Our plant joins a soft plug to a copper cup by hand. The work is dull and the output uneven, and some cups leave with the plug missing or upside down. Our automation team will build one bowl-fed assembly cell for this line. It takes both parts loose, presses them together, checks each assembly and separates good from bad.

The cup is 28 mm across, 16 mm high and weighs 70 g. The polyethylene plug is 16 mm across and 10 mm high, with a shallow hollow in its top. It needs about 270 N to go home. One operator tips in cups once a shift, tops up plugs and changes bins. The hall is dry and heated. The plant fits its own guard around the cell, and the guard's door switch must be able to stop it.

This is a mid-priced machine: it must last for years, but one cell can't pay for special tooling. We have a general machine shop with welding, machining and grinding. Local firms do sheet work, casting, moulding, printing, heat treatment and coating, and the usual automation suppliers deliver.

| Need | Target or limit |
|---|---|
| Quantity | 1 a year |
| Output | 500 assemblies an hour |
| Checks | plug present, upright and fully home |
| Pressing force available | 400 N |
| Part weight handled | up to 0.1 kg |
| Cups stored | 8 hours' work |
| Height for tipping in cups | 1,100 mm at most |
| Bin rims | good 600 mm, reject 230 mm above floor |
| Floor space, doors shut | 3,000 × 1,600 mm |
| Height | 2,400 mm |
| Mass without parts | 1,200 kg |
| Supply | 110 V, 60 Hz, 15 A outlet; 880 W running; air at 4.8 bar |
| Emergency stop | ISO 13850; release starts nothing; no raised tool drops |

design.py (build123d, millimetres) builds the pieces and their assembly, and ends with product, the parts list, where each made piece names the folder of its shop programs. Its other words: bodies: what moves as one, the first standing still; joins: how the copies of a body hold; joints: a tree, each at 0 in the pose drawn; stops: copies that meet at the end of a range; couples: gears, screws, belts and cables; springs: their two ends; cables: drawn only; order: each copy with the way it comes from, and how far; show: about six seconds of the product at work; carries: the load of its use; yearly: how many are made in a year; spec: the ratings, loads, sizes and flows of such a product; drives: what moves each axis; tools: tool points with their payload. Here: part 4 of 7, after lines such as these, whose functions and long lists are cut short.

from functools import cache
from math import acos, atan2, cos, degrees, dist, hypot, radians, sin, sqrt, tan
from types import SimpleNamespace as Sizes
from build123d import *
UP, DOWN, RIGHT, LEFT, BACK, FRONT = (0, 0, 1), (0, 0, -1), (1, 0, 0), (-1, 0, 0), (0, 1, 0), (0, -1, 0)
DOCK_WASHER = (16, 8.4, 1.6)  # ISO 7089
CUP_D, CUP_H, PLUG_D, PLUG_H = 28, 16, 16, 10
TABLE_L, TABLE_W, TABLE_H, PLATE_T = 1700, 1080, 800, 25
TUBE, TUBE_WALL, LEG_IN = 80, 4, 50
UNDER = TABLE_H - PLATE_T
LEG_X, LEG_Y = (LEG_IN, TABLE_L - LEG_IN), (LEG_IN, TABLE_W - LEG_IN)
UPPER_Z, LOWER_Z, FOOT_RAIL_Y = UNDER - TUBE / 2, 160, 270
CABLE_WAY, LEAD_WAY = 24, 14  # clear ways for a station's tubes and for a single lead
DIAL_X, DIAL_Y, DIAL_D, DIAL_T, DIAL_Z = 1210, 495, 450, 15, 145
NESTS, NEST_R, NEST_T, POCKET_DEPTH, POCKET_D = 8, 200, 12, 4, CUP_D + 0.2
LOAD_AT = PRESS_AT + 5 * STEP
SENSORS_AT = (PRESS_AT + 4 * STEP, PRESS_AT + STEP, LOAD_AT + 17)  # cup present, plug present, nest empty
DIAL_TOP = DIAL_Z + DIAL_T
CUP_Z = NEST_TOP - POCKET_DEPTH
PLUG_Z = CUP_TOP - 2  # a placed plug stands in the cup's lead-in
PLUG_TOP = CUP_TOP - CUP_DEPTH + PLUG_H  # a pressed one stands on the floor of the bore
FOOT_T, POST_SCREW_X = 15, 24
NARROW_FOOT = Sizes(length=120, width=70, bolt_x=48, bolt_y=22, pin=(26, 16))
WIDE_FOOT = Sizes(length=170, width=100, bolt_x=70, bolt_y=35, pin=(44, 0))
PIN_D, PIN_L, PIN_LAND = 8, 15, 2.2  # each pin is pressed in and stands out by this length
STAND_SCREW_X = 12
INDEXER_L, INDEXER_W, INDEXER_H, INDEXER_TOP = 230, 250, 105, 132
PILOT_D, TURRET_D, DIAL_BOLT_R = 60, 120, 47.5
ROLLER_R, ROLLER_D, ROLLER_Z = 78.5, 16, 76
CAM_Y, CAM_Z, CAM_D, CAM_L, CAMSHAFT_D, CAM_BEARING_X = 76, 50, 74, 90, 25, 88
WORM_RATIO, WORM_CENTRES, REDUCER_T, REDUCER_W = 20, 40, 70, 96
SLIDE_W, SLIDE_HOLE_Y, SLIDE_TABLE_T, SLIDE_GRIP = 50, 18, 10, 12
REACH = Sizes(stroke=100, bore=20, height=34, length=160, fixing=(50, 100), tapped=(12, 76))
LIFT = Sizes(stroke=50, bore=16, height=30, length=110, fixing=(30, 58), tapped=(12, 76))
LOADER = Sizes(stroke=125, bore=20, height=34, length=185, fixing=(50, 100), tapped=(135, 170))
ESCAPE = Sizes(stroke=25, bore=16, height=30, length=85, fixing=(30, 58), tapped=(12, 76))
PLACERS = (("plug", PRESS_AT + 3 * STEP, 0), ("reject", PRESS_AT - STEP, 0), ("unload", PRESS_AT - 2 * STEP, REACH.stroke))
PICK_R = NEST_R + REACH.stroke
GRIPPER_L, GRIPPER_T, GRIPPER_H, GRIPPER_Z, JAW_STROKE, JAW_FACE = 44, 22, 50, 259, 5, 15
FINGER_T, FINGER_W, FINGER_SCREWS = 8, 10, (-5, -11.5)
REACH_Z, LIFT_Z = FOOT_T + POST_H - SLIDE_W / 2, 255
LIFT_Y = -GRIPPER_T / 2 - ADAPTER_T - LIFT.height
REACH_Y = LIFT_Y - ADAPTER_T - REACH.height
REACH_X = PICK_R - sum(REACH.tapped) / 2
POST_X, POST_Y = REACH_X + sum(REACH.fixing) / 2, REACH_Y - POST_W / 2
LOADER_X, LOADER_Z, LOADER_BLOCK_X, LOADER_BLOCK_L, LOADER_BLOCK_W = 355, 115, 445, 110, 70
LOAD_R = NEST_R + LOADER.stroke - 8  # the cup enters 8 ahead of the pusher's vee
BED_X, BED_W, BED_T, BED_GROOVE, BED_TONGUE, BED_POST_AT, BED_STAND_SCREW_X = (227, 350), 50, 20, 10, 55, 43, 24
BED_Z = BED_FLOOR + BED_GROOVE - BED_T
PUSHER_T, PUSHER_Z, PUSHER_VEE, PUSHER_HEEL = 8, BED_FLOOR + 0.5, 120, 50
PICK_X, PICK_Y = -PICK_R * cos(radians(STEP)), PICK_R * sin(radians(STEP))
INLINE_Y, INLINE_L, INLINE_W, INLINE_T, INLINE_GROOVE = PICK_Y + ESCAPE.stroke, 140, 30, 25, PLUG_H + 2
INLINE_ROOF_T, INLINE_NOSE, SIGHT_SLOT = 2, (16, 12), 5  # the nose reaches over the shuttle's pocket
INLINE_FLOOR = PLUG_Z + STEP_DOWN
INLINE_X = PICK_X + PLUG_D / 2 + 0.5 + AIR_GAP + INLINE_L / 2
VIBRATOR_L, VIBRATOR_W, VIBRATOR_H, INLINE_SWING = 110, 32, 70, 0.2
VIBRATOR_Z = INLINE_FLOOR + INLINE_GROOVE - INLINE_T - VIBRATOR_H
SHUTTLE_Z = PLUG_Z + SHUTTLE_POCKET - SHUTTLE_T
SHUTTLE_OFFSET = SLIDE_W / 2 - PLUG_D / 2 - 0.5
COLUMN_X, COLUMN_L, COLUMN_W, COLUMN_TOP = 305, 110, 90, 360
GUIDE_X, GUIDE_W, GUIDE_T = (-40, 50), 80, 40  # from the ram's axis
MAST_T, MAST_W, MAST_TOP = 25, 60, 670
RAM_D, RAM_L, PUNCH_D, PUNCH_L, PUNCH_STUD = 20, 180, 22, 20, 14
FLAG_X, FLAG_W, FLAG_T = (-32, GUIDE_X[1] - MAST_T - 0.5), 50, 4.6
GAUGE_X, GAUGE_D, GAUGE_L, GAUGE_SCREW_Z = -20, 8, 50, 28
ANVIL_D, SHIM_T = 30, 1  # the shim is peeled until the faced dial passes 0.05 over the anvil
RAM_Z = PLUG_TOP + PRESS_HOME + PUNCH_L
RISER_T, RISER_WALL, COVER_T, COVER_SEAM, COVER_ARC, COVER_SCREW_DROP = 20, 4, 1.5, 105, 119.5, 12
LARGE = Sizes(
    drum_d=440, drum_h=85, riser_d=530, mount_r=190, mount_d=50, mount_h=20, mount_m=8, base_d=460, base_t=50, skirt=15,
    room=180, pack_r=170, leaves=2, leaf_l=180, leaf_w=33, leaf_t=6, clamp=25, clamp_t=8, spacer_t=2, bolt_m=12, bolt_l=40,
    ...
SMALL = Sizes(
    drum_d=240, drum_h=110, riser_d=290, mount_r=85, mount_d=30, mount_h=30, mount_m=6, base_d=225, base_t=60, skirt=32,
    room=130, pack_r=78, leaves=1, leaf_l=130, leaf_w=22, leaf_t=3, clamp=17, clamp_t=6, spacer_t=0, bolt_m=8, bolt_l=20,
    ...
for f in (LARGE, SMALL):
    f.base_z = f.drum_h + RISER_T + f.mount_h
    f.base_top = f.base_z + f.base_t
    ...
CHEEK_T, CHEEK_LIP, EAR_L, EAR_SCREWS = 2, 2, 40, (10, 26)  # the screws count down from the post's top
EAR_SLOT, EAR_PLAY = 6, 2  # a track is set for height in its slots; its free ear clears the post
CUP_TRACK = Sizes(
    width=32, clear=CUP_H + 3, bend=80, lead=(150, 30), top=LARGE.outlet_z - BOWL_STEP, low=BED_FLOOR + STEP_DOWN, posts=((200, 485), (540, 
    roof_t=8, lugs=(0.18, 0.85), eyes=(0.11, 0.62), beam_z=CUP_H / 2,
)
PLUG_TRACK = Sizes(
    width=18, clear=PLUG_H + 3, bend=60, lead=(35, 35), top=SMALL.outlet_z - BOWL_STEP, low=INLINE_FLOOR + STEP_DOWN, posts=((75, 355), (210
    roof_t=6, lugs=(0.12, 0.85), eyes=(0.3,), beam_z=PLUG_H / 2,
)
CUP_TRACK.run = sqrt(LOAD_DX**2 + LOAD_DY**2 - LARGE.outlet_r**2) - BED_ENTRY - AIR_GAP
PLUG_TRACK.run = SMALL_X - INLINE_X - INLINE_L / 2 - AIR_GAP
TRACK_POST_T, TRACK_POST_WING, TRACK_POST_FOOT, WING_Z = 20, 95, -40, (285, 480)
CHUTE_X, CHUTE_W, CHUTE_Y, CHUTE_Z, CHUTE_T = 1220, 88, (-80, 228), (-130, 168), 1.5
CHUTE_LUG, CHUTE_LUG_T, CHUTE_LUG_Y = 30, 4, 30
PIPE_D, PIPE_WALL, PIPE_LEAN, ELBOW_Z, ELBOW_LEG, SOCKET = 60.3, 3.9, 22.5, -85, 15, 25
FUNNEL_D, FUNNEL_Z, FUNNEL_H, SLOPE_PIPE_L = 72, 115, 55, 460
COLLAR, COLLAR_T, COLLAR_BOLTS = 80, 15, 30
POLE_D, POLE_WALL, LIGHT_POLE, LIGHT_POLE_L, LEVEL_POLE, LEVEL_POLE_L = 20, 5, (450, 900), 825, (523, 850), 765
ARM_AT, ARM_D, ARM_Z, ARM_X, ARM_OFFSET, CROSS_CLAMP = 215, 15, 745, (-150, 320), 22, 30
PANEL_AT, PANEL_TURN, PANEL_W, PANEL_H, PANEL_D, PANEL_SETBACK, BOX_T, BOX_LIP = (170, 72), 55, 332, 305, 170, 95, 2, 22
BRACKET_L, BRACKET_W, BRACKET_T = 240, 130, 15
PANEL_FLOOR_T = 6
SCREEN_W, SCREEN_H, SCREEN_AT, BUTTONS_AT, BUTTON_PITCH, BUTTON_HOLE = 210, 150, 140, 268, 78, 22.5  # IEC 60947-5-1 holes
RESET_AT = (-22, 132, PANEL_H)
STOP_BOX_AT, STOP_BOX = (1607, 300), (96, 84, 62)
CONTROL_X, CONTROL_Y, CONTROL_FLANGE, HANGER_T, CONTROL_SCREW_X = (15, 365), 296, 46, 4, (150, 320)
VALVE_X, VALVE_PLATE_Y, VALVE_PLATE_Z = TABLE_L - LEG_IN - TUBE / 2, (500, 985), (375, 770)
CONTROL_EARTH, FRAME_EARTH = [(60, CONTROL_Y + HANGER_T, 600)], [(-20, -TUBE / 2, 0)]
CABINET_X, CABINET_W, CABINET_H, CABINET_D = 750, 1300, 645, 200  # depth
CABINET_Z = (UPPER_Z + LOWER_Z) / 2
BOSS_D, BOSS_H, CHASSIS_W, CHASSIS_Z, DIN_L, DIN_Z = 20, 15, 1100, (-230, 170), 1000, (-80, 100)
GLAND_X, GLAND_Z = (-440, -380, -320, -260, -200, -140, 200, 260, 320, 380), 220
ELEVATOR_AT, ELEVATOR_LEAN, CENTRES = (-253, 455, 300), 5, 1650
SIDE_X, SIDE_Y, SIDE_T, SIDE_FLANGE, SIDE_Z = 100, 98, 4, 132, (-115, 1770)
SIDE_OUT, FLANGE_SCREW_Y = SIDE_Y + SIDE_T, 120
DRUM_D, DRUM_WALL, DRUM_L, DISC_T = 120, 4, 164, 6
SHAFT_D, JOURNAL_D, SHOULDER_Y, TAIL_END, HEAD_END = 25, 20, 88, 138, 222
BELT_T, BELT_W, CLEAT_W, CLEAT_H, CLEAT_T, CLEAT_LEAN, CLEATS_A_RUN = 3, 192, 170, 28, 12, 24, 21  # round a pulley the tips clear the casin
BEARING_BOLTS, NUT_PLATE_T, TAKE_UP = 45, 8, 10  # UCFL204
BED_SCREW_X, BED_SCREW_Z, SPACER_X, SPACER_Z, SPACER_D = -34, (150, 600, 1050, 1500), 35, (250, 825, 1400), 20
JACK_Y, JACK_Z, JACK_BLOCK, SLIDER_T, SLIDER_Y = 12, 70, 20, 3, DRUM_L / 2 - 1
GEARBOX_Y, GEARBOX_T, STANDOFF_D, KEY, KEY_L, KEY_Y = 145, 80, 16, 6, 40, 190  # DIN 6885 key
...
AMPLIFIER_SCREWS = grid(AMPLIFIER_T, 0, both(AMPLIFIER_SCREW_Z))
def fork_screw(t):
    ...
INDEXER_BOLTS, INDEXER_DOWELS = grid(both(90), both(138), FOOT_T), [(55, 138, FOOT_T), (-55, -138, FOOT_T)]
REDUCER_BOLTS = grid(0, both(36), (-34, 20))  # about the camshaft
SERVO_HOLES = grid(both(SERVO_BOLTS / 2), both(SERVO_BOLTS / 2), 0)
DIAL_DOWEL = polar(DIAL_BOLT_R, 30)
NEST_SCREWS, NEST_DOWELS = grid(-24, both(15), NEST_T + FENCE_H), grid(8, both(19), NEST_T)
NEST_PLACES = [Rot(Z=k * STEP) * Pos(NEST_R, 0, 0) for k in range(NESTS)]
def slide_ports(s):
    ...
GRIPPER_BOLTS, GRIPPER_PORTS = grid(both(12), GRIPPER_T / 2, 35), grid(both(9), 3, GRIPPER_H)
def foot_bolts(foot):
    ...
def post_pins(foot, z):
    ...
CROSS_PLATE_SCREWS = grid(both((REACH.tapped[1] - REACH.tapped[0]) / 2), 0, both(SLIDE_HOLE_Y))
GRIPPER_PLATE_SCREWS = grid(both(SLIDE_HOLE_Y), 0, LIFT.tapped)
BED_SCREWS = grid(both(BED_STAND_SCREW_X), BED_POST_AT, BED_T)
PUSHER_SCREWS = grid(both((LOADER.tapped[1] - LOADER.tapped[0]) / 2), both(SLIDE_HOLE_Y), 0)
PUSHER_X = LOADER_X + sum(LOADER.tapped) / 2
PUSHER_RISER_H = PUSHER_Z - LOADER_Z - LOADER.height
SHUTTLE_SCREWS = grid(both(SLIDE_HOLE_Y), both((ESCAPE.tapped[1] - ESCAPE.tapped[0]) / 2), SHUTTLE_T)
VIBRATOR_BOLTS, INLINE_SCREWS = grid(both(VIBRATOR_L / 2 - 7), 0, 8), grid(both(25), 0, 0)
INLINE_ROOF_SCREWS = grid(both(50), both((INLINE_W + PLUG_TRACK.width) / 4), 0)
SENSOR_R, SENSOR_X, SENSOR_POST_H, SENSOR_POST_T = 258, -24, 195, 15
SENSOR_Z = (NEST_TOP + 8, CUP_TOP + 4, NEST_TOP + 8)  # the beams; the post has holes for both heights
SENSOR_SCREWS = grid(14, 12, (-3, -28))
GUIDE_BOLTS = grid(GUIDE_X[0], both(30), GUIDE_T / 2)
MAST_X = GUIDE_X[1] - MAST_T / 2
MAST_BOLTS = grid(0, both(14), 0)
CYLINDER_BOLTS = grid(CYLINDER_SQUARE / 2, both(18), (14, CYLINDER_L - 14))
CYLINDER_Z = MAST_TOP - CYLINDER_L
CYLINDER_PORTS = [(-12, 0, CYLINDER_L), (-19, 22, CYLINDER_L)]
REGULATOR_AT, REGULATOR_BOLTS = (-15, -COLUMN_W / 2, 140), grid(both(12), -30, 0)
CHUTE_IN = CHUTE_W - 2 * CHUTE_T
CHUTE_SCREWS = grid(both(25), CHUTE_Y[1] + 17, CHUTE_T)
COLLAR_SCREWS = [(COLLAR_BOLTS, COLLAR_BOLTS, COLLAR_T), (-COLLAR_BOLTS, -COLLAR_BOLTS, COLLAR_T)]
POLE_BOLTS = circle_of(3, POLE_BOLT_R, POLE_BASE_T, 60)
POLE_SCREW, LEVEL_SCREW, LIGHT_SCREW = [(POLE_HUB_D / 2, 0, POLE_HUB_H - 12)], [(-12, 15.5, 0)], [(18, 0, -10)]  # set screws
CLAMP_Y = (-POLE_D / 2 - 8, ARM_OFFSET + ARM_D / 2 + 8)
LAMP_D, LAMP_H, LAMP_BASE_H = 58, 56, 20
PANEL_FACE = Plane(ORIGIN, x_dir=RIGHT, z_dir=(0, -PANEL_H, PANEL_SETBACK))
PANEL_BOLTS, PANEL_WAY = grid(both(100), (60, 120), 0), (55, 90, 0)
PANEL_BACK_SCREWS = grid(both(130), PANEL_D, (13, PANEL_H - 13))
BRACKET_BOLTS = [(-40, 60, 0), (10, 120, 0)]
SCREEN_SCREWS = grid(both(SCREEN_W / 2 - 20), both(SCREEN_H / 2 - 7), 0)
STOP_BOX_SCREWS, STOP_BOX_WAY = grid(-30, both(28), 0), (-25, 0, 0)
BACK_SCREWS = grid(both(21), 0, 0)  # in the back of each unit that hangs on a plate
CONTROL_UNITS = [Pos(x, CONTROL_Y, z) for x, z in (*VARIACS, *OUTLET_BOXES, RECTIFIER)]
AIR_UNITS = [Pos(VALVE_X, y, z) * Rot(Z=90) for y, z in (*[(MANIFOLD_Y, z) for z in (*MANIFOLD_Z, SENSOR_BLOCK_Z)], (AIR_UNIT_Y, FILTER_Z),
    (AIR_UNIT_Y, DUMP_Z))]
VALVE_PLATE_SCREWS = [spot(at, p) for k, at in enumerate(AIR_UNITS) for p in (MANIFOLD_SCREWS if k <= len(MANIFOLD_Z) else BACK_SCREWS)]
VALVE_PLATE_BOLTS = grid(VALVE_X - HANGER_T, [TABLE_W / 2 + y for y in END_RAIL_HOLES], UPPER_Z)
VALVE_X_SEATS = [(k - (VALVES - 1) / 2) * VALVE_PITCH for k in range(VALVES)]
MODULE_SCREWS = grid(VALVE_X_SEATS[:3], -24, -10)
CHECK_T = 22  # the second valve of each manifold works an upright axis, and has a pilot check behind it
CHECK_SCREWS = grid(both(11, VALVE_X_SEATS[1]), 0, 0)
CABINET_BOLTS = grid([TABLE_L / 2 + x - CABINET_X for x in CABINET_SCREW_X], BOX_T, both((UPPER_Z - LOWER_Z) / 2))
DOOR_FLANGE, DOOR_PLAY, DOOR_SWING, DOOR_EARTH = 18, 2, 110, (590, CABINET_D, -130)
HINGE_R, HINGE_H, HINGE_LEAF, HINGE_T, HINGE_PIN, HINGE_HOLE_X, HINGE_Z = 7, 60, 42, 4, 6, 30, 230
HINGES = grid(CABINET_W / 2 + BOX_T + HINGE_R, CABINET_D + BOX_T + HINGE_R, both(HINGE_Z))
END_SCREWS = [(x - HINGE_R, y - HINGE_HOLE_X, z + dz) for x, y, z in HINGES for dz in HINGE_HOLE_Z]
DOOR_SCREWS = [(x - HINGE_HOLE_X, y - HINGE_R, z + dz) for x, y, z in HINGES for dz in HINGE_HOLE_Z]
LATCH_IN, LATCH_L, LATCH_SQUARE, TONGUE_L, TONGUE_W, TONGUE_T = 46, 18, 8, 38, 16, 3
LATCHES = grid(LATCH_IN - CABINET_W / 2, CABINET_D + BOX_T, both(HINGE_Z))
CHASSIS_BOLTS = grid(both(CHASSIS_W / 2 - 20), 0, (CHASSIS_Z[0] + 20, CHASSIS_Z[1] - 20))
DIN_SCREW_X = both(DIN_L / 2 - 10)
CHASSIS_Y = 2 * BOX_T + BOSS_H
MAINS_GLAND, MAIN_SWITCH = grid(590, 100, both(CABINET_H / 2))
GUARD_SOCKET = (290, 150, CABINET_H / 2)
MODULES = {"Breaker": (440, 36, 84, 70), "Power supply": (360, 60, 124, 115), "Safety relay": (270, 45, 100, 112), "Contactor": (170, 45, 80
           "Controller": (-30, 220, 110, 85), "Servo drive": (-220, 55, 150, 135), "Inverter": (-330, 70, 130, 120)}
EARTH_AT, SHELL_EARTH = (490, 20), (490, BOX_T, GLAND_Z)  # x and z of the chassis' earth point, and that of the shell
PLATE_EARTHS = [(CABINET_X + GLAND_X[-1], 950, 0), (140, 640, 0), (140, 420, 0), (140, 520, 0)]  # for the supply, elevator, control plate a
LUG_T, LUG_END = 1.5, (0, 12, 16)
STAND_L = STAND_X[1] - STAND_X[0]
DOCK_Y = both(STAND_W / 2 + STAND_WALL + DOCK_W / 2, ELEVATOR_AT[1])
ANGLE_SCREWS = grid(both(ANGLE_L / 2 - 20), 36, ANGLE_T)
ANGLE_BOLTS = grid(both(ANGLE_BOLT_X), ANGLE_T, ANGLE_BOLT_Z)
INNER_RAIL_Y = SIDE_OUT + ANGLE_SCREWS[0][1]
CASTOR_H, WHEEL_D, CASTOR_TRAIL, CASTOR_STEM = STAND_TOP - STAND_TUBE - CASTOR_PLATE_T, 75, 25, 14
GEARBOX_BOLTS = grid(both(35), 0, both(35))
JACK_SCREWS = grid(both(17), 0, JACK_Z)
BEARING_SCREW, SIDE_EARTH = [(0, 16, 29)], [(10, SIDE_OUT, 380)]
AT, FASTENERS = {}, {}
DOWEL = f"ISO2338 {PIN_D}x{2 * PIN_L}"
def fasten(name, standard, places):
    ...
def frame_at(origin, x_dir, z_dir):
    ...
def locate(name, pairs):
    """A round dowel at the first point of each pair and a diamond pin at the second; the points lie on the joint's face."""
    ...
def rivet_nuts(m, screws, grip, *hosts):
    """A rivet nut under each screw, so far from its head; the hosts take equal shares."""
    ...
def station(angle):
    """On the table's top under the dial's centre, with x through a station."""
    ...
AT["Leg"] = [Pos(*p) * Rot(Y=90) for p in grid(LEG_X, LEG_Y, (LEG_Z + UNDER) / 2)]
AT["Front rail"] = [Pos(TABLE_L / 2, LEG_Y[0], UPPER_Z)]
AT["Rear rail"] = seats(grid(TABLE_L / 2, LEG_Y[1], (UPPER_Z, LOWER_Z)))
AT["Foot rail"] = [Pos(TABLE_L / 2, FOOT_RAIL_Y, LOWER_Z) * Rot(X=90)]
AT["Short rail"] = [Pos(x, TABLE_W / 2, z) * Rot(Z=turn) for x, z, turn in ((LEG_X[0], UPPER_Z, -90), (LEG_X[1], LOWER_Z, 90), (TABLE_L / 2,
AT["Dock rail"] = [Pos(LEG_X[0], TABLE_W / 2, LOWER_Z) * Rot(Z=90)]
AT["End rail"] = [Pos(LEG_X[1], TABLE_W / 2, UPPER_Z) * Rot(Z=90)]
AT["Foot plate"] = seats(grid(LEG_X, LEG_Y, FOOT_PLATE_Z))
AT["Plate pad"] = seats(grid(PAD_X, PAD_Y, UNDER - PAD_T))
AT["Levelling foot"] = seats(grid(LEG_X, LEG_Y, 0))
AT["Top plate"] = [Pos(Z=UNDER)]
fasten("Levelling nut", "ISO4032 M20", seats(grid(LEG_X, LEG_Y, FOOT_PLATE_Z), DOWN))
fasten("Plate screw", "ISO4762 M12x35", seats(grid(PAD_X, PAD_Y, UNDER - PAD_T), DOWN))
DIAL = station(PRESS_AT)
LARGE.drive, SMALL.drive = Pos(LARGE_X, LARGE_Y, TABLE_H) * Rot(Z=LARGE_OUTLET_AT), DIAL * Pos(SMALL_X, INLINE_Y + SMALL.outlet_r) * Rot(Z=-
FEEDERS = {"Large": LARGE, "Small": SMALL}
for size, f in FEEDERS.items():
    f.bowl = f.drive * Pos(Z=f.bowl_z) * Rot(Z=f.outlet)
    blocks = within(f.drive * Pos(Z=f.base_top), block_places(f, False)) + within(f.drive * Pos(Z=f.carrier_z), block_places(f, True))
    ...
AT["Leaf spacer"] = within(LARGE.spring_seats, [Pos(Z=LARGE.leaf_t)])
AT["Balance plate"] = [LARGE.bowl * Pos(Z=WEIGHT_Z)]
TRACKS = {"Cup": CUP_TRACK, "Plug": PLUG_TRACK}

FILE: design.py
for (kind, t), f in zip(TRACKS.items(), FEEDERS.values()):
    t.frame = f.drive * Pos(X=f.outlet_r) * Rot(Z=-90)
    AT[f"{kind} track floor"] = AT[f"{kind} track roof"] = [t.frame]
    AT[f"{kind} track cheek"] = within(t.frame, [Pos(Y=-t.width / 2), Pos(Y=t.width / 2 + CHEEK_T)])
    AT[f"{kind} track prop"] = [t.frame * Pos(t.posts[-1][0], EAR_PLAY / 2)]
    AT[f"{kind} roof spacer"] = within(t.frame, seats(roof_screws(t, t.roof_t / 2) + roof_screws(t, -t.width / 2), BACK))
    fasten(f"{kind} roof screw", f"ISO4762 M5x{45 if t is CUP_TRACK else 30}", within(t.frame, seats(roof_screws(t, t.width / 2 + CHEEK_T), BACK)))
    t.forks = within(t.frame, [track_eye(t, share) for share in t.eyes])
AT["Cup track post"] = [CUP_TRACK.frame * Pos(X=CUP_TRACK.posts[0][0])]
AT["Plug track post"] = [PLUG_TRACK.frame * Pos(PLUG_TRACK.posts[0][0], EAR_PLAY / 2)]
AT["Fibre amplifier"] = within(AT["Cup track post"], seats(AMPLIFIERS)) + within(AT["Plug track post"], [Pos(*PLUG_AMPLIFIER) * Rot(Z=-90)])
AT["Fibre fork"], AT["Plug fork"] = CUP_TRACK.forks, PLUG_TRACK.forks
fasten("Roof nut", "ISO4032 M5", [t.frame * at for t in TRACKS.values() for at in seats(roof_screws(t, -t.width / 2 - CHEEK_T), FRONT)])
fasten("Track screw", "ISO4762 M5x10", [t.frame * at for t in TRACKS.values() for at in seats(track_points(t, t.width / 2 + CHEEK_T), BACK)])
fasten("Amplifier screw", "ISO4762 M4x25", within(AT["Fibre amplifier"], seats(AMPLIFIER_SCREWS, RIGHT)))
fasten("Fork set screw", "ISO4026 M4x8", [at for t in TRACKS.values() for at in within(t.forks, seats(fork_screw(t), BACK))])

# Indexer and dial
CAM = DIAL * Pos(0, CAM_Y, CAM_Z)
REDUCER = CAM * Pos(X=-(INDEXER_L + REDUCER_T) / 2)
SERVO = REDUCER * frame_at((0, -REDUCER_W / 2, WORM_CENTRES), RIGHT, FRONT)
AT["Indexer housing"] = AT["Turret"] = [DIAL]
AT["Indexer lid"] = [DIAL * Pos(Z=INDEXER_H)]
AT["Turret outer ring"] = AT["Turret inner ring"] = [DIAL * Pos(Z=INDEXER_H + 2)]
AT["Turret seal"] = [DIAL * Pos(Z=INDEXER_TOP - 8)]
AT["Cam roller"] = within(DIAL, seats(circle_of(NESTS, ROLLER_R, ROLLER_Z, 90)))
AT["Camshaft"] = [CAM]
AT["Cam bearing cup"] = AT["Cam bearing cone"] = within(CAM, seats([(-CAM_BEARING_X, 0, 0)], LEFT) + seats([(CAM_BEARING_X, 0, 0)], RIGHT))
AT["Camshaft seal"] = within(CAM, seats([(9 - INDEXER_L / 2, 0, 0)], LEFT))
AT["Reducer housing"] = AT["Reducer wheel"] = [REDUCER]
AT["Reducer worm"] = AT["Servo stator"] = AT["Servo rotor"] = [SERVO]
AT["Dial"] = [DIAL * Pos(Z=DIAL_Z)]
AT["Nest"] = within(DIAL * Pos(Z=DIAL_TOP), NEST_PLACES)
AT["Cup"] = [nest * Pos(Z=CUP_Z - DIAL_TOP) for k, nest in enumerate(AT["Nest"]) if k != 5]
AT["Plug"] = [AT["Cup"][k] * Pos(Z=z - CUP_Z) for k, z in ((0, PLUG_TOP - PLUG_H), (5, PLUG_TOP - PLUG_H), (6, PLUG_TOP - PLUG_H), (1, PLUG_Z), (2, PLUG_Z))]
fasten("Indexer screw", "ISO4762 M10x35", within(DIAL, seats(INDEXER_BOLTS)))
fasten("Indexer dowel", DOWEL, within(DIAL * Pos(Z=-FOOT_T - PIN_L), seats(INDEXER_DOWELS)))
fasten("Reducer screw", "ISO4762 M6x80", within(REDUCER * Pos(X=-REDUCER_T / 2), seats(REDUCER_BOLTS, LEFT)))
fasten("Servo screw", "ISO4762 M5x14", within(SERVO * Pos(Z=8), seats(SERVO_HOLES)))
fasten("Dial screw", "ISO4762 M8x20", within(DIAL, seats(circle_of(6, DIAL_BOLT_R, DIAL_TOP - 9))))
fasten("Dial dowel", "ISO2338 8x28", [DIAL * Pos(*DIAL_DOWEL, DIAL_Z - 15)])
fasten("Nest screw", "ISO4762 M5x20", within(AT["Nest"], within(Pos(Z=-6), seats(NEST_SCREWS))))
fasten("Nest dowel", "ISO2338 4x20", within(AT["Nest"], within(Pos(Z=-2), seats(NEST_DOWELS, DOWN))))

# Placers
POSTS = [station(angle) * Pos(POST_X, POST_Y) for _, angle, _ in PLACERS]
HEADS = [station(angle) * Pos(X=PICK_R - stands_in) for _, angle, stands_in in PLACERS]
AT["Narrow foot"] = POSTS
AT["Bright post"], AT["Placer post"] = within(POSTS[:1], [Pos(Z=FOOT_T)]), within(POSTS[1:], [Pos(Z=FOOT_T)])
AT["Reach slide body"] = [station(angle) * frame_at((REACH_X, REACH_Y, REACH_Z), RIGHT, BACK) for _, angle, _ in PLACERS]
AT["Reach slide table"] = within(HEADS, [frame_at((REACH_X - PICK_R, REACH_Y, REACH_Z), RIGHT, BACK)])
AT["Cross plate"] = within(HEADS, [Pos(0, LIFT_Y, REACH_Z)])
AT["Lift slide body"] = AT["Lift slide table"] = within(HEADS, [frame_at((0, LIFT_Y, LIFT_Z), UP, BACK)])
AT["Gripper plate"] = within(HEADS, [Pos(0, -GRIPPER_T / 2, LIFT_Z)])
AT["Gripper body"] = AT["Gripper pinion"] = within(HEADS, [Pos(Z=GRIPPER_Z)])
AT["Gripper jaw"] = within(AT["Gripper body"], [Rot(), Rot(Z=180)])
AT["Plug finger"], AT["Cup finger"] = AT["Gripper jaw"][:2], AT["Gripper jaw"][2:]
fasten("Reach screw", "ISO4762 M5x20", within(AT["Reach slide body"], seats(grid(REACH.fixing, both(SLIDE_HOLE_Y), SLIDE_GRIP))))
fasten("Cross plate screw", "ISO4762 M5x12", within(AT["Cross plate"], within(Pos(Y=-6), seats(CROSS_PLATE_SCREWS, BACK))))
fasten("Lift screw", "ISO4762 M5x20", within(AT["Lift slide body"], seats(grid(LIFT.fixing, both(SLIDE_HOLE_Y), SLIDE_GRIP))))
fasten("Gripper plate screw", "ISO4762 M5x12", within(AT["Gripper plate"], within(Pos(Y=-6), seats(GRIPPER_PLATE_SCREWS, BACK))))
fasten("Gripper screw", "ISO4762 M4x30", within(AT["Gripper body"], seats(GRIPPER_BOLTS, BACK)))
fasten("Finger screw", "ISO4762 M3x14", within(AT["Gripper jaw"], seats(grid(JAW_FACE + FINGER_T, 0, FINGER_SCREWS), RIGHT)))

# Loader, escapement, inline track and part sensors
LOADING = station(LOAD_AT)
SHUTTLE = DIAL * Pos(PICK_X - SHUTTLE_OFFSET, INLINE_Y)
INLINE = DIAL * Pos(INLINE_X, INLINE_Y)
AT["Wide foot"] = [LOADING * Pos(X=LOADER_BLOCK_X), DIAL * Pos(X=COLUMN_X)]
AT["Loader block"] = [LOADING * Pos(LOADER_BLOCK_X, 0, FOOT_T)]
AT["Loader slide body"] = AT["Loader slide table"] = [LOADING * Pos(LOADER_X, 0, LOADER_Z)]

AT["Pusher riser"] = [LOADING * Pos(PUSHER_X, 0, PUSHER_Z - PUSHER_RISER_H)]
AT["Pusher"] = [LOADING * Pos(PUSHER_X, 0, PUSHER_Z)]
AT["Loader bed"] = [LOADING * Pos(LOAD_R, 0, BED_Z)]
AT["Bed stand"] = [LOADING * Pos(LOAD_R, BED_POST_AT)]
AT["Escapement stand"] = [SHUTTLE]
AT["Escapement slide body"] = AT["Escapement slide table"] = [SHUTTLE * frame_at((0, -sum(ESCAPE.fixing) / 2, SHUTTLE_Z - ESCAPE.height), BACK, UP)]
AT["Shuttle"] = [SHUTTLE * Pos(Z=SHUTTLE_Z)]
AT["Inline stand"] = [INLINE]
AT["Vibrator base"] = AT["Vibrator top"] = [INLINE * Pos(Z=VIBRATOR_Z)]
AT["Inline track"] = [INLINE * Pos(Z=VIBRATOR_Z + VIBRATOR_H)]
AT["Inline roof"] = within(AT["Inline track"], [Pos(Z=INLINE_T)])
AT["Sensor post"] = [station(angle) * Pos(SENSOR_R, -SENSOR_POST_T / 2 - 6) for angle in SENSORS_AT]
AT["Part sensor"] = [at * Pos(SENSOR_X, SENSOR_POST_T / 2, z) for at, z in zip(AT["Sensor post"], SENSOR_Z)]
fasten("Slide screw", "ISO4762 M5x20", [AT[name][0] * at for name, s in (("Loader slide body", LOADER), ("Escapement slide body", ESCAPE))
    for at in seats(grid(s.fixing, both(SLIDE_HOLE_Y), SLIDE_GRIP))])
fasten("Pusher screw", "ISO4762 M5x40", within(AT["Pusher"], within(Pos(Z=PUSHER_T), seats(PUSHER_SCREWS))))
fasten("Bed screw", "ISO4762 M5x30", within(AT["Loader bed"], seats(BED_SCREWS)))
fasten("Shuttle screw", "ISO4762 M5x16", within(AT["Shuttle"], within(Pos(Z=-6), seats(SHUTTLE_SCREWS))))
fasten("Vibrator screw", "ISO4762 M5x16", within(AT["Vibrator base"], seats(VIBRATOR_BOLTS)))
fasten("Inline screw", "ISO4762 M4x16", within(INLINE * Pos(Z=INLINE_FLOOR - 5), seats(INLINE_SCREWS)))
fasten("Inline roof screw", "ISO4762 M3x8", within(AT["Inline roof"], within(Pos(Z=INLINE_ROOF_T), seats(INLINE_ROOF_SCREWS))))
fasten("Sensor screw", "ISO4762 M3x20", within(AT["Part sensor"], seats(SENSOR_SCREWS, BACK)))

# Press
RAM = DIAL * Pos(X=NEST_R)
AT["Anvil shim"], AT["Anvil"] = [RAM], [RAM * Pos(Z=SHIM_T)]
AT["Press column"] = [DIAL * Pos(COLUMN_X, 0, FOOT_T)]
AT["Ram guide"] = [RAM * Pos(Z=COLUMN_TOP - GUIDE_T)]
AT["Ram bush"] = [RAM * Pos(Z=COLUMN_TOP)]
AT["Press mast"] = [RAM * Pos(MAST_X, 0, COLUMN_TOP)]
AT["Press cylinder"] = AT["Press rod"] = [RAM * Pos(Z=CYLINDER_Z)]
AT["Gauge flag"] = [RAM * Pos(Z=RAM_Z + RAM_L)]
AT["Rod coupling"] = [RAM * Pos(Z=RAM_Z + RAM_L + FLAG_T)]
AT["Ram"] = AT["Punch"] = [RAM * Pos(Z=RAM_Z)]
AT["Height gauge"] = [RAM * Pos(GAUGE_X, 0, COLUMN_TOP)]
AT["Press regulator"] = within(AT["Press column"], [Pos(*REGULATOR_AT)])
fasten("Anvil screw", "ISO4762 M10x40", within(RAM, seats([(0, 0, -PLATE_T)], DOWN)))
fasten("Guide screw", "ISO4762 M8x100", within(AT["Ram guide"], within(Pos(X=9), seats(GUIDE_BOLTS, LEFT))))
fasten("Gauge set screw", "ISO4026 M4x16", within(AT["Ram guide"], seats([(GUIDE_X[0], 0, GAUGE_SCREW_Z)], LEFT)))
fasten("Mast screw", "ISO4762 M8x50", within(AT["Press mast"], within(Pos(Z=9 - GUIDE_T), seats(MAST_BOLTS, DOWN))))
fasten("Cylinder screw", "ISO4762 M6x30", within(AT["Press cylinder"], within(Pos(X=MAST_T - 7), seats(CYLINDER_BOLTS, RIGHT))))
fasten("Regulator screw", "ISO4762 M4x40", within(AT["Press regulator"], seats(REGULATOR_BOLTS, FRONT)))

# What all stations share
FEET = [(at, NARROW_FOOT) for at in AT["Narrow foot"]] + [(at, WIDE_FOOT) for at in AT["Wide foot"]]
STANDS = ("Cup track prop", "Plug track post", "Plug track prop", "Bed stand", "Escapement stand", "Inline stand", "Sensor post")
fasten("Post screw", "ISO4762 M8x25", [at * seat for at, _ in FEET for seat in seats(grid(both(POST_SCREW_X), 0, 9), DOWN)])
fasten("Foot screw", "ISO4762 M8x30", [at * seat for at, foot in FEET for seat in seats(foot_bolts(foot))])
fasten("Foot dowel", DOWEL, [at * seat for at, foot in FEET for seat in seats(grid(both(foot.bolt_x), 0, -PIN_L))])
locate("Post", [(at, post_pins(foot, FOOT_T)) for at, foot in FEET])
fasten("Stand screw", "ISO4762 M6x40", within([at for name in STANDS for at in AT[name]] + within(AT["Cup track post"], [Pos(Y=TRACK_POST_FOOT) * Rot(Z=90)]),
    seats(grid(both(STAND_SCREW_X), 0, -PLATE_T), DOWN)))
for name, s in (("Reach", REACH), ("Lift", LIFT), ("Loader", LOADER), ("Escapement", ESCAPE)):
    AT[f"{name} throttle"] = within(AT[f"{name} slide body"], seats(slide_ports(s), RIGHT))
AT["Gripper throttle"] = within(AT["Gripper body"], seats(GRIPPER_PORTS))
AT["Press throttle"] = within(AT["Press cylinder"], seats(CYLINDER_PORTS))

# Chute and reject pipe
CHUTE, PIPE = Pos(CHUTE_X, 0, TABLE_H), Pos(*spot(HEADS[1]))
AT["Chute side"] = within(CHUTE, [Pos(X=-CHUTE_W / 2), Pos(X=CHUTE_IN / 2)])
AT["Chute front"] = [CHUTE * frame_at((0, CHUTE_Y[0], CHUTE_Z[0]), UP, BACK)]
AT["Chute ramp"] = AT["Chute back"] = [CHUTE]
AT["Chute lug"] = [CHUTE * Pos(-(CHUTE_W + CHUTE_LUG) / 2, CHUTE_LUG_Y)]
AT["Pipe collar"] = [PIPE]
AT["Drop pipe"] = [PIPE * Pos(Z=ELBOW_Z + ELBOW_LEG)]
AT["Funnel"] = [PIPE * Pos(Z=FUNNEL_Z)]
AT["Pipe elbow"] = [PIPE * Pos(Z=ELBOW_Z)]
AT["Slope pipe"] = [PIPE * Pos(Z=ELBOW_Z) * Rot(X=180 - PIPE_LEAN) * Pos(Z=ELBOW_LEG)]
fasten("Chute screw", "ISO4762 M6x12", within(CHUTE, seats(CHUTE_SCREWS)))
fasten("Chute lug screw", "ISO4762 M6x12", within(AT["Chute lug"], [Pos(Z=CHUTE_LUG_T)]))
fasten("Collar screw", "ISO4762 M6x30", within(PIPE, seats(COLLAR_SCREWS)))
fasten("Collar set screw", "ISO4026 M6x10", within(PIPE, seats([(PIPE_D / 2 + 10, 0, COLLAR_T / 2)], RIGHT)))

# Poles
ARM, LIGHT = Pos(*LEVEL_POLE, TABLE_H + ARM_Z) * Rot(Z=ARM_AT), Pos(*LIGHT_POLE, TABLE_H + LIGHT_POLE_L)
AT["Pole base"] = seats([(*LIGHT_POLE, TABLE_H), (*LEVEL_POLE, TABLE_H)])
AT["Light pole"], AT["Level pole"] = AT["Pole base"][:1], AT["Pole base"][1:]
AT["Pole cap"] = within(AT["Level pole"], [Pos(Z=LEVEL_POLE_L)])
AT["Cross clamp"] = [ARM]
AT["Level arm"] = within(ARM, seats([(ARM_X[0], ARM_OFFSET, 0)], RIGHT))
AT["Level sensor"] = AT["Level sensor head"] = [ARM * Pos(ARM_X[1], ARM_OFFSET)]
AT["Light base"] = [LIGHT]
for k, colour in enumerate(("Green", "Amber", "Red")):
    AT[f"{colour} lamp"] = [LIGHT * Pos(Z=LAMP_BASE_H + k * LAMP_H)]
fasten("Pole base screw", "ISO4762 M6x20", within(AT["Pole base"], seats(POLE_BOLTS)))
fasten("Pole set screw", "ISO4026 M6x8", within(AT["Pole base"], seats(POLE_SCREW, RIGHT)) + within(LIGHT, seats(LIGHT_SCREW, RIGHT))
       + within(ARM, seats([(0, CLAMP_Y[0], 0)], FRONT) + seats([(0, CLAMP_Y[1], 0)], BACK)) + within(AT["Level sensor"], seats(LEVEL_SCREW, BACK)))

# Panel, stop button and cabinet
PANEL = Pos(*PANEL_AT, TABLE_H + BRACKET_T) * Rot(Z=PANEL_TURN)
FACE = PANEL * Location(PANEL_FACE)
BUTTONS = within(FACE, seats(grid((-BUTTON_PITCH, 0, BUTTON_PITCH), BUTTONS_AT, 0)))
STOP = Pos(*STOP_BOX_AT, TABLE_H)
CABINET = Pos(CABINET_X, LEG_Y[1] + TUBE / 2, CABINET_Z)
CHASSIS = CABINET * Pos(Y=CHASSIS_Y)
AT["Panel bracket"] = AT["Panel shell"] = [PANEL]
AT["Panel floor"] = [PANEL * Pos(Z=BOX_T)]
AT["Panel side"] = within(PANEL, [Pos(X=-PANEL_W / 2 - BOX_T), Pos(X=PANEL_W / 2)])
AT["Panel back"] = [PANEL * Pos(Y=PANEL_D)]
AT["Touch panel"] = AT["Screen frame"] = AT["Screen"] = [FACE * Pos(Y=SCREEN_AT)]
AT["Start button"], AT["Mode switch"], AT["Stop button"] = BUTTONS[:1], BUTTONS[1:2], [BUTTONS[2], STOP * Pos(Z=STOP_BOX[2])]
AT["Main switch"] = within(CABINET, seats([MAIN_SWITCH]))
AT["Reset button"] = within(PANEL, seats([RESET_AT]))
AT["Contact block"] = BUTTONS + AT["Main switch"] + AT["Reset button"]
AT["Stop box"] = [STOP]
AT["Cabinet shell"] = [CABINET]
AT["Cabinet end"], AT["Cabinet hinge end"] = [CABINET * Pos(X=-CABINET_W / 2 - BOX_T)], [CABINET * Pos(X=CABINET_W / 2)]
AT["Cabinet door"] = [CABINET]
AT["Hinge base"] = AT["Hinge leaf"] = within(CABINET, seats(HINGES))
AT["Latch housing"] = AT["Latch spindle"] = AT["Latch tongue"] = AT["Latch nut"] = [CABINET * frame_at(p, LEFT, BACK) for p in LATCHES]
AT["Latch strip"] = [CABINET * Pos(-CABINET_W / 2, CABINET_D - BOX_T)]
AT["Guard socket"] = within(CABINET, seats([GUARD_SOCKET]))
AT["Chassis boss"] = within(CABINET * Pos(Y=BOX_T), seats(CHASSIS_BOLTS, BACK))
AT["Chassis"] = [CHASSIS]
AT["DIN rail"] = within(CHASSIS, seats(grid(0, 0, DIN_Z)))
for name, (x, width, _, _) in MODULES.items():
    AT[name] = within(CHASSIS, seats(grid(both(width / 2 + 3, x) if name == "Contactor" else x, 0, DIN_Z[0])))
AT["Terminal strip"] = AT["DIN rail"][1:]
AT["Gland"] = within(CABINET, seats(grid(GLAND_X, 0, GLAND_Z), FRONT) + seats([MAINS_GLAND], DOWN))
AT["Gland nut"] = AT["Gland"] + AT["Guard socket"]
AT["Mains plug"], AT["Air plug"] = [Pos(1000, 1550) * Rot(Z=-50)], [Pos(800, 1550) * Rot(Z=-60)]
fasten("Bracket screw", "ISO4762 M8x20", within(PANEL * Pos(Z=-9), seats(BRACKET_BOLTS)))
fasten("Panel screw", "ISO4762 M6x20", within(PANEL * Pos(Z=BOX_T + PANEL_FLOOR_T), seats(PANEL_BOLTS)))
fasten("Screen screw", "ISO7380 M4x8", within(AT["Touch panel"], within(Pos(Z=-BOX_T), seats(SCREEN_SCREWS, DOWN))))
fasten("Door screw", "ISO7380 M4x10", within(PANEL * Pos(Y=BOX_T), seats(PANEL_BACK_SCREWS, BACK)))
fasten("Hinge screw", "ISO7380 M6x16", within(within(CABINET, seats(END_SCREWS, RIGHT) + seats(DOOR_SCREWS, BACK)), [Pos(Z=HINGE_T)]))
fasten("Latch screw", "ISO7380 M6x8", within(AT["Latch tongue"], seats([(0, 0, -LATCH_L - TONGUE_T)], DOWN)))
fasten("Stop box screw", "ISO4762 M6x35", within(STOP * Pos(Z=-PLATE_T), seats(STOP_BOX_SCREWS, DOWN)))
fasten("Cabinet screw", "ISO4762 M8x16", within(CABINET, seats(CABINET_BOLTS, BACK)))
fasten("Chassis screw", "ISO4762 M6x12", within(CHASSIS, seats(CHASSIS_BOLTS, BACK)))
fasten("Rail screw", "ISO7380 M4x8", within(CHASSIS, seats(grid(DIN_SCREW_X, 1, DIN_Z), BACK)))

# Feeder controls and air gear
AT["Control plate"] = [Pos()]
AT["Feeder control"] = AT["Feeder knob"] = CONTROL_UNITS[:3]
AT["Relay box"], AT["Fuse box"] = CONTROL_UNITS[3:6], CONTROL_UNITS[6:]
AT["Valve plate"] = [Pos(X=VALVE_X)]
AT["Manifold"], AT["Sensor block"], AT["Filter regulator"], AT["Dump valve"] = AIR_UNITS[:4], AIR_UNITS[4:5], AIR_UNITS[5:6], AIR_UNITS[6:]
VALVE_SEATS = seats(grid(VALVE_X_SEATS, -24, 0))
AT["Valve"], AT["Input module"] = within(AT["Manifold"], VALVE_SEATS), within(AT["Sensor block"], VALVE_SEATS[:3])
AT["Filter bowl"] = within(AT["Filter regulator"], [Pos(0, -30, -24)])
AT["Air gauge"] = within(AT["Filter regulator"], [Pos(Y=-56)])
AT["Pilot check"] = AT["Manifold"]
fasten("Check screw", "ISO4762 M4x30", within(AT["Manifold"], within(Pos(Y=CHECK_T), seats(CHECK_SCREWS, BACK))))
fasten("Module screw", "ISO4762 M4x30", within(AT["Sensor block"], within(Pos(Y=-22), seats(MODULE_SCREWS, FRONT))))
fasten("Hanger screw", "ISO4762 M6x16", seats(grid(CONTROL_SCREW_X, FOOT_RAIL_Y, UNDER - HANGER_T), DOWN))
fasten("Control plate screw", "ISO4762 M6x16", seats(grid(CONTROL_SCREW_X, FOOT_RAIL_Y, LOWER_Z + TUBE / 2 + HANGER_T)))
fasten("Control screw", "ISO4762 M5x12", within(CONTROL_UNITS, within(Pos(Y=HANGER_T), seats(BACK_SCREWS, BACK))))
fasten("Valve plate screw", "ISO4762 M8x20", seats(VALVE_PLATE_BOLTS, LEFT))
fasten("Air unit screw", "ISO4762 M5x12", within(Pos(X=-HANGER_T), seats(VALVE_PLATE_SCREWS, LEFT)))

# Elevator stand
STAND = Pos(sum(STAND_X) / 2, ELEVATOR_AT[1], STAND_TOP - STAND_TUBE / 2)
STAND_ENDS, STAND_SIDES = both((STAND_L - STAND_TUBE) / 2), both((STAND_W - STAND_TUBE) / 2)
AT["Stand end"] = [STAND * Pos(X=x) * Rot(Z=90) for x in STAND_ENDS]
AT["Stand dock"] = seats(grid(STAND_X[1], DOCK_Y, 0))
AT["Stand rail"] = within(STAND, seats(grid(0, STAND_SIDES + both(INNER_RAIL_Y), 0)))
AT["Stand pad"] = seats(grid(ELEVATOR_AT[0] + ANGLE_X, both(INNER_RAIL_Y, ELEVATOR_AT[1]), STAND_TOP))
AT["Stand cap"] = within(STAND, seats(grid(STAND_ENDS, -STAND_W / 2, 0), FRONT) + seats(grid(STAND_ENDS, STAND_W / 2, 0), BACK))
AT["Castor plate"] = within(STAND, seats(grid(STAND_ENDS, STAND_SIDES, -STAND_TUBE / 2 - CASTOR_PLATE_T)))
AT["Castor fork"] = within(AT["Castor plate"], [Pos(Z=-CASTOR_H) * Rot(Z=20)])
AT["Castor wheel"] = within(AT["Castor fork"], [Pos(CASTOR_TRAIL, 0, WHEEL_D / 2)])
AT["Elevator foot"] = [Pos(ELEVATOR_AT[0] + ANGLE_X, ELEVATOR_AT[1], STAND_TOP + STAND_PAD_T) * Rot(Z=turn) * Pos(Y=SIDE_OUT) for turn in (0, 180)]
fasten("Dock washer", "ISO7089 M8", seats(grid(STAND_X[1] - DOCK_T, DOCK_Y, LOWER_Z), LEFT))
fasten("Dock screw", "ISO4762 M8x20", within(AT["Dock washer"], [Pos(Z=DOCK_WASHER[2])]))
fasten("Angle screw", "ISO4762 M8x20", within(AT["Elevator foot"], seats(ANGLE_SCREWS)))
# Only the bolts' heads are inside the casing, where the cleats pass them
fasten("Angle bolt", "ISO4017 M10x25", within(AT["Elevator foot"], within(Pos(Y=-ANGLE_T - SIDE_T), seats(ANGLE_BOLTS, FRONT))))
fasten("Angle nut", "ISO4032 M10", within(AT["Elevator foot"], seats(ANGLE_BOLTS, BACK)))

# Elevator and hopper
HOPPER = Pos(*ELEVATOR_AT)
ELEVATOR = HOPPER * Rot(Y=ELEVATOR_LEAN)
HEAD = ELEVATOR * Pos(Z=CENTRES)
PULLEYS = within([ELEVATOR, HEAD], [Rot(X=-90)])


def on_sides(xs, y, zs):
    """Places that look out of the far side, then those of the near side."""
    return within(ELEVATOR, seats(grid(xs, y, zs), BACK) + seats(grid(xs, -y, zs), FRONT))


def along_spout(line):
    (x0, z0), (x1, z1) = line
    return [ELEVATOR * frame_at((x0, 0, z0), (x1 - x0, 0, z1 - z0), (z0 - z1, 0, x1 - x0))]


CLEAT_SEATS = [Pos(Z=(k + 0.5) * CENTRES / CLEATS_A_RUN) for k in range(CLEATS_A_RUN)] + [Rot(Y=50), Rot(Y=130)]
AT["Far side"] = AT["Near side"] = AT["Slider bed"] = AT["Belt"] = AT["Elevator cover"] = AT["Elevator hood"] = [ELEVATOR]
AT["Side spacer"] = within(ELEVATOR, seats(grid(SPACER_X, SIDE_Y, SPACER_Z), FRONT))
AT["Bed spacer"] = on_sides(BED_SCREW_X, SLIDER_Y, BED_SCREW_Z)
AT["Tail shaft"], AT["Head shaft"] = PULLEYS[:1], PULLEYS[1:]
AT["Pulley drum"] = within(PULLEYS, [Pos(Z=-DRUM_L / 2)])
AT["Pulley disc"] = within(PULLEYS, [turn * Pos(Z=DRUM_L / 2 - DISC_T - 6) for turn in (Rot(), Rot(X=180))])
AT["Cleat"] = within([ELEVATOR, HEAD * Rot(Y=180)], within(CLEAT_SEATS, [Pos(X=DRUM_D / 2 + BELT_T)]))
AT["Flange bearing"] = AT["Bearing insert"] = on_sides(0, SIDE_OUT, 0) + on_sides(0, SIDE_OUT, CENTRES)
AT["Nut plate"] = on_sides(0, SIDE_Y - NUT_PLATE_T, (0, CENTRES))
AT["Jack block"] = [ELEVATOR * Rot(Z=turn) * Pos(0, SIDE_OUT, JACK_Z) for turn in (0, 180)]
AT["Motor standoff"] = within(HEAD * Pos(Y=SIDE_OUT), seats(GEARBOX_BOLTS, BACK))
AT["Gearmotor"] = [HEAD * Pos(Y=GEARBOX_Y)]
AT["Gearmotor output"] = [HEAD * Pos(Y=GEARBOX_Y + GEARBOX_T / 2) * Rot(Z=90)]
AT["Key"] = within([REDUCER, HEAD * Pos(Y=KEY_Y) * Rot(Z=90)], [Pos(Z=JOURNAL_D / 2 - 3.5)])
AT["Spout side"] = within(ELEVATOR, [Pos(Y=SIDE_OUT + SPOUT_T), Pos(Y=-SIDE_OUT)])
AT["Spout floor"], AT["Spout roof"] = along_spout(SPOUT_FLOOR), along_spout(SPOUT_ROOF)
AT["Hopper wall"] = [ELEVATOR * Pos(X=-SIDE_X - HOPPER_WALL_T)]
AT["Hopper floor"] = AT["Hopper near side"] = AT["Hopper far side"] = [HOPPER]
fasten("Slider bed screw", "ISO7380 M6x35", on_sides(BED_SCREW_X, SIDE_OUT, BED_SCREW_Z))
fasten("Spacer screw", "ISO7380 M8x16", on_sides(SPACER_X, SIDE_OUT, SPACER_Z))
fasten("Bearing screw", "ISO4762 M10x25", within(AT["Flange bearing"], seats(grid(both(BEARING_BOLTS), 0, 12))))
fasten("Bearing set screw", "ISO4026 M6x6", within(AT["Bearing insert"], seats(BEARING_SCREW, BACK)))
fasten("Jack block screw", "ISO4762 M6x35", within(AT["Jack block"], seats([(x, JACK_BLOCK, 0) for x, _, _ in JACK_SCREWS], BACK)))
fasten("Jack screw", "ISO4017 M8x70", within(AT["Jack block"], [Pos(0, JACK_Y, 100 - JACK_Z)]))
fasten("Jack nut", "ISO4032 M8", within(AT["Jack block"], [Pos(0, JACK_Y, JACK_BLOCK / 2)]))
fasten("Gearmotor screw", "ISO4762 M6x140", within(HEAD * Pos(Y=GEARBOX_Y + GEARBOX_T), seats(GEARBOX_BOLTS, BACK)))
fasten("Spout screw", "ISO7380 M4x6", on_sides(SPOUT_SCREW_X, SIDE_OUT + SPOUT_T, SPOUT_SCREW_Z))
fasten("Hopper screw", "ISO7380 M6x16", within(ELEVATOR, seats(grid(-SIDE_X - HOPPER_WALL_T, both(FLANGE_SCREW_Y), HOPPER_SCREW_Z), LEFT)))
fasten("Elevator cover screw", "ISO7380 M6x12", within(ELEVATOR, seats(grid(-SIDE_X - SPOUT_T, both(FLANGE_SCREW_Y), COVER_SCREW_Z), LEFT)))
fasten("Side nut", "ISO4032 M6", within(ELEVATOR, seats(grid(SIDE_T - SIDE_X, both(FLANGE_SCREW_Y), HOPPER_SCREW_Z + COVER_SCREW_Z), RIGHT)))

# Earth points: chassis, door, shell; top plate twice, elevator; base and carrier of each feeder; top plate twice, control plate, frame
AT["Earth lug"] = [*within(CABINET, seats(grid(EARTH_AT[0], CHASSIS_Y, EARTH_AT[1]), BACK) + seats([DOOR_EARTH], FRONT)
    + seats([SHELL_EARTH], BACK)),
                   *within(Pos(Z=UNDER), seats(PLATE_EARTHS[:2], DOWN)), *within(ELEVATOR, seats(SIDE_EARTH, BACK))]
for f in FEEDERS.values():
    f.earth = len(AT["Earth lug"])
    AT["Earth lug"] += within(f.drive, seats(earth_point(f, f.base_top)) + seats(earth_point(f, f.carrier_z), DOWN))
AT["Earth lug"] += [*within(Pos(Z=UNDER), seats(PLATE_EARTHS[2:], DOWN)), *seats(CONTROL_EARTH, BACK), *within(AT["Dock rail"], seats(FRAME_EARTH, FRONT))]
fasten("Earth screw", "ISO4762 M4x10", within(AT["Earth lug"], [Pos(Z=LUG_T)]))

# Rivet nuts, wherever a wall is thinner than its screw
for k, host in ((0, "Chassis-1"), (1, "Cabinet door-1"), (2, "Cabinet shell-1"), (5, "Far side-1"), (12, "Control plate-1"), (13, "Dock rail-1")):
    rivet_nuts(4, AT["Earth screw"][k:k + 1], LUG_T, host)
rivet_nuts(4, AT["Door screw"], BOX_T, "Panel shell-1")
rivet_nuts(4, AT["Rail screw"], 1, "Chassis-1")
rivet_nuts(6, AT["Control plate screw"], HANGER_T, "Foot rail-1")
rivet_nuts(6, AT["Slider bed screw"], SIDE_OUT - SLIDER_Y, "Slider bed-1")
rivet_nuts(6, AT["Jack block screw"], JACK_BLOCK, "Far side-1", "Near side-1")
rivet_nuts(6, AT["Gearmotor screw"], GEARBOX_Y + GEARBOX_T - SIDE_OUT, "Far side-1")
rivet_nuts(6, AT["Hinge screw"], HINGE_T, "Cabinet hinge end-1", "Cabinet door-1")

rivet_nuts(8, AT["Cabinet screw"], BOX_T, *["Rear rail-2", "Rear rail-1"] * 2)
rivet_nuts(8, AT["Dock washer"], DOCK_T, "Dock rail-1")
rivet_nuts(8, AT["Valve plate screw"], HANGER_T, "End rail-1")

# Ways through the top plate
LOADER_WAY, ESCAPEMENT_WAY, VIBRATOR_WAY, SERVO_WAY = spot(LOADING, (560, -85, 0)), spot(SHUTTLE, (-30, 95, 0)), spot(INLINE, (85, 25, 0)), spot(DIAL,
    (-245, -85, 0))
POLE_WAY = spot(AT["Pole base"][1], (-24, 40, 0))
SENSOR_WAYS = [spot(at, (-12, 20, 0)) for at in AT["Sensor post"]] + [spot(AT["Cup track post"][0], (22, TRACK_POST_FOOT, 0)),
    spot(AT["Fibre amplifier"][2], (14, 30, 0))]
CABLE_WAYS = [*[spot(at) for at in POSTS], spot(AT["Wide foot"][1]), spot(PANEL, PANEL_WAY), SERVO_WAY]
LEAD_WAYS = [*[spot(at) for at in (LARGE.drive, SMALL.drive, LIGHT)], POLE_WAY, spot(STOP, STOP_BOX_WAY), LOADER_WAY, ESCAPEMENT_WAY, VIBRATOR_WAY,
    *SENSOR_WAYS]
GROMMETS = {"Way grommet": (CABLE_WAY, RISER_T), "Lead grommet": (LEAD_WAY, RISER_T), "Control grommet": (CABLE_WAY, HANGER_T)}  # bore, length
AT["Way grommet"] = seats([(x, y, UNDER) for x, y, _ in CABLE_WAYS], DOWN) + [PANEL * Pos(*PANEL_WAY) * Pos(Z=BOX_T + PANEL_FLOOR_T)]
AT["Lead grommet"] = [f.drive * Pos(Z=z) for f in FEEDERS.values()
    for z in (f.drum_h + RISER_T, f.base_top)] + seats([(x, y, UNDER) for x, y, _ in LEAD_WAYS], DOWN)
AT["Control grommet"] = within(CONTROL_UNITS, seats([(0, HANGER_T, 0)], BACK))


def copies(places, piece):
    return [place * piece for place in places]


if __name__ == "__main__":
    assembly = Compound(children=[
        *copies(AT["Leg"], make_leg()),  # Leg
        AT["Front rail"][0] * make_front_rail(),  # Front rail-1
        *copies(AT["Rear rail"], make_rear_rail()),  # Rear rail
        AT["Foot rail"][0] * make_foot_rail(),  # Foot rail-1
        *copies(AT["Short rail"], make_short_rail()),  # Short rail
        AT["Dock rail"][0] * make_dock_rail(),  # Dock rail-1
        AT["End rail"][0] * make_end_rail(),  # End rail-1
        *copies(AT["Foot plate"], make_foot_plate()),  # Foot plate
        *copies(AT["Plate pad"], make_plate_pad()),  # Plate pad
        *copies(AT["Levelling foot"], make_levelling_foot()),  # Levelling foot
        AT["Top plate"][0] * make_top_plate(),  # Top plate-1
        *copies(AT["Levelling nut"], make_fastener(FASTENERS["Levelling nut"])),  # Levelling nut
        *copies(AT["Plate screw"], make_fastener(FASTENERS["Plate screw"])),  # Plate screw
        AT["Large riser drum"][0] * make_large_riser_drum(),  # Large riser drum-1
        AT["Large riser plate"][0] * make_large_riser_plate(),  # Large riser plate-1
        *copies(AT["Large rubber mount"], make_large_rubber_mount()),  # Large rubber mount
        AT["Large base"][0] * make_large_base(),  # Large base-1
        *copies(AT["Large spring block"], make_large_spring_block()),  # Large spring block
        *copies(AT["Large leaf spring"], make_large_leaf_spring()),  # Large leaf spring
        *copies(AT["Large spring clamp"], make_large_spring_clamp()),  # Large spring clamp
        AT["Large magnet"][0] * make_large_magnet(),  # Large magnet-1
        AT["Large armature"][0] * make_large_armature(),  # Large armature-1
        AT["Large carrier"][0] * make_large_carrier(),  # Large carrier-1
        *copies(AT["Large drive cover"], make_large_drive_cover()),  # Large drive cover
        AT["Large bowl floor"][0] * make_large_bowl_floor(),  # Large bowl floor-1
        AT["Large bowl wall"][0] * make_large_bowl_wall(),  # Large bowl wall-1
        AT["Large spiral"][0] * make_large_spiral(),  # Large spiral-1
        AT["Large pan wall"][0] * make_large_pan_wall(),  # Large pan wall-1
        AT["Large bowl hub"][0] * make_large_bowl_hub(),  # Large bowl hub-1
        AT["Large bowl cone"][0] * make_large_bowl_cone(),  # Large bowl cone-1
        AT["Large selector"][0] * make_large_selector(),  # Large selector-1
        AT["Large lead fence"][0] * make_large_lead_fence(),  # Large lead fence-1
        AT["Large exit fence"][0] * make_large_exit_fence(),  # Large exit fence-1
        AT["Large pan floor"][0] * make_large_pan_floor(),  # Large pan floor-1
        AT["Large pan end"][0] * make_large_pan_end(),  # Large pan end-1
        *copies(AT["Large spring bolt"], make_large_spring_bolt()),  # Large spring bolt
        AT["Large centre washer"][0] * make_large_centre_washer(),  # Large centre washer-1
        *copies(AT["Large riser screw"], make_fastener(FASTENERS["Large riser screw"])),  # Large riser screw
        *copies(AT["Large mount screw"], make_fastener(FASTENERS["Large mount screw"])),  # Large mount screw
        *copies(AT["Large block screw"], make_fastener(FASTENERS["Large block screw"])),  # Large block screw
        *copies(AT["Large magnet stud"], make_fastener(FASTENERS["Large magnet stud"])),  # Large magnet stud
        *copies(AT["Large gap nut"], make_fastener(FASTENERS["Large gap nut"])),  # Large gap nut
        *copies(AT["Large armature screw"], make_fastener(FASTENERS["Large armature screw"])),  # Large armature screw
        *copies(AT["Large cover screw"], make_fastener(FASTENERS["Large cover screw"])),  # Large cover screw
        AT["Large centre screw"][0] * make_fastener(FASTENERS["Large centre screw"]),  # Large centre screw-1
        AT["Small riser drum"][0] * make_small_riser_drum(),  # Small riser drum-1
        AT["Small riser plate"][0] * make_small_riser_plate(),  # Small riser plate-1
        *copies(AT["Small rubber mount"], make_small_rubber_mount()),  # Small rubber mount
        AT["Small base"][0] * make_small_base(),  # Small base-1
        *copies(AT["Small spring block"], make_small_spring_block()),  # Small spring block
        *copies(AT["Small leaf spring"], make_small_leaf_spring()),  # Small leaf spring
        *copies(AT["Small spring clamp"], make_small_spring_clamp()),  # Small spring clamp
        AT["Small magnet"][0] * make_small_magnet(),  # Small magnet-1
        AT["Small armature"][0] * make_small_armature(),  # Small armature-1
        AT["Small carrier"][0] * make_small_carrier(),  # Small carrier-1
        *copies(AT["Small drive cover"], make_small_drive_cover()),  # Small drive cover
        AT["Small bowl floor"][0] * make_small_bowl_floor(),  # Small bowl floor-1
        AT["Small bowl wall"][0] * make_small_bowl_wall(),  # Small bowl wall-1
        AT["Small spiral"][0] * make_small_spiral(),  # Small spiral-1
        AT["Small pan wall"][0] * make_small_pan_wall(),  # Small pan wall-1
        AT["Small bowl hub"][0] * make_small_bowl_hub(),  # Small bowl hub-1
        AT["Small bowl cone"][0] * make_small_bowl_cone(),  # Small bowl cone-1
        AT["Small selector"][0] * make_small_selector(),  # Small selector-1
        AT["Small lead fence"][0] * make_small_lead_fence(),  # Small lead fence-1
        AT["Small exit fence"][0] * make_small_exit_fence(),  # Small exit fence-1
        AT["Small pan floor"][0] * make_small_pan_floor(),  # Small pan floor-1
        AT["Small pan end"][0] * make_small_pan_end(),  # Small pan end-1
        *copies(AT["Small spring bolt"], make_small_spring_bolt()),  # Small spring bolt
        AT["Small centre washer"][0] * make_small_centre_washer(),  # Small centre washer-1
        *copies(AT["Small riser screw"], make_fastener(FASTENERS["Small riser screw"])),  # Small riser screw
        *copies(AT["Small mount screw"], make_fastener(FASTENERS["Small mount screw"])),  # Small mount screw
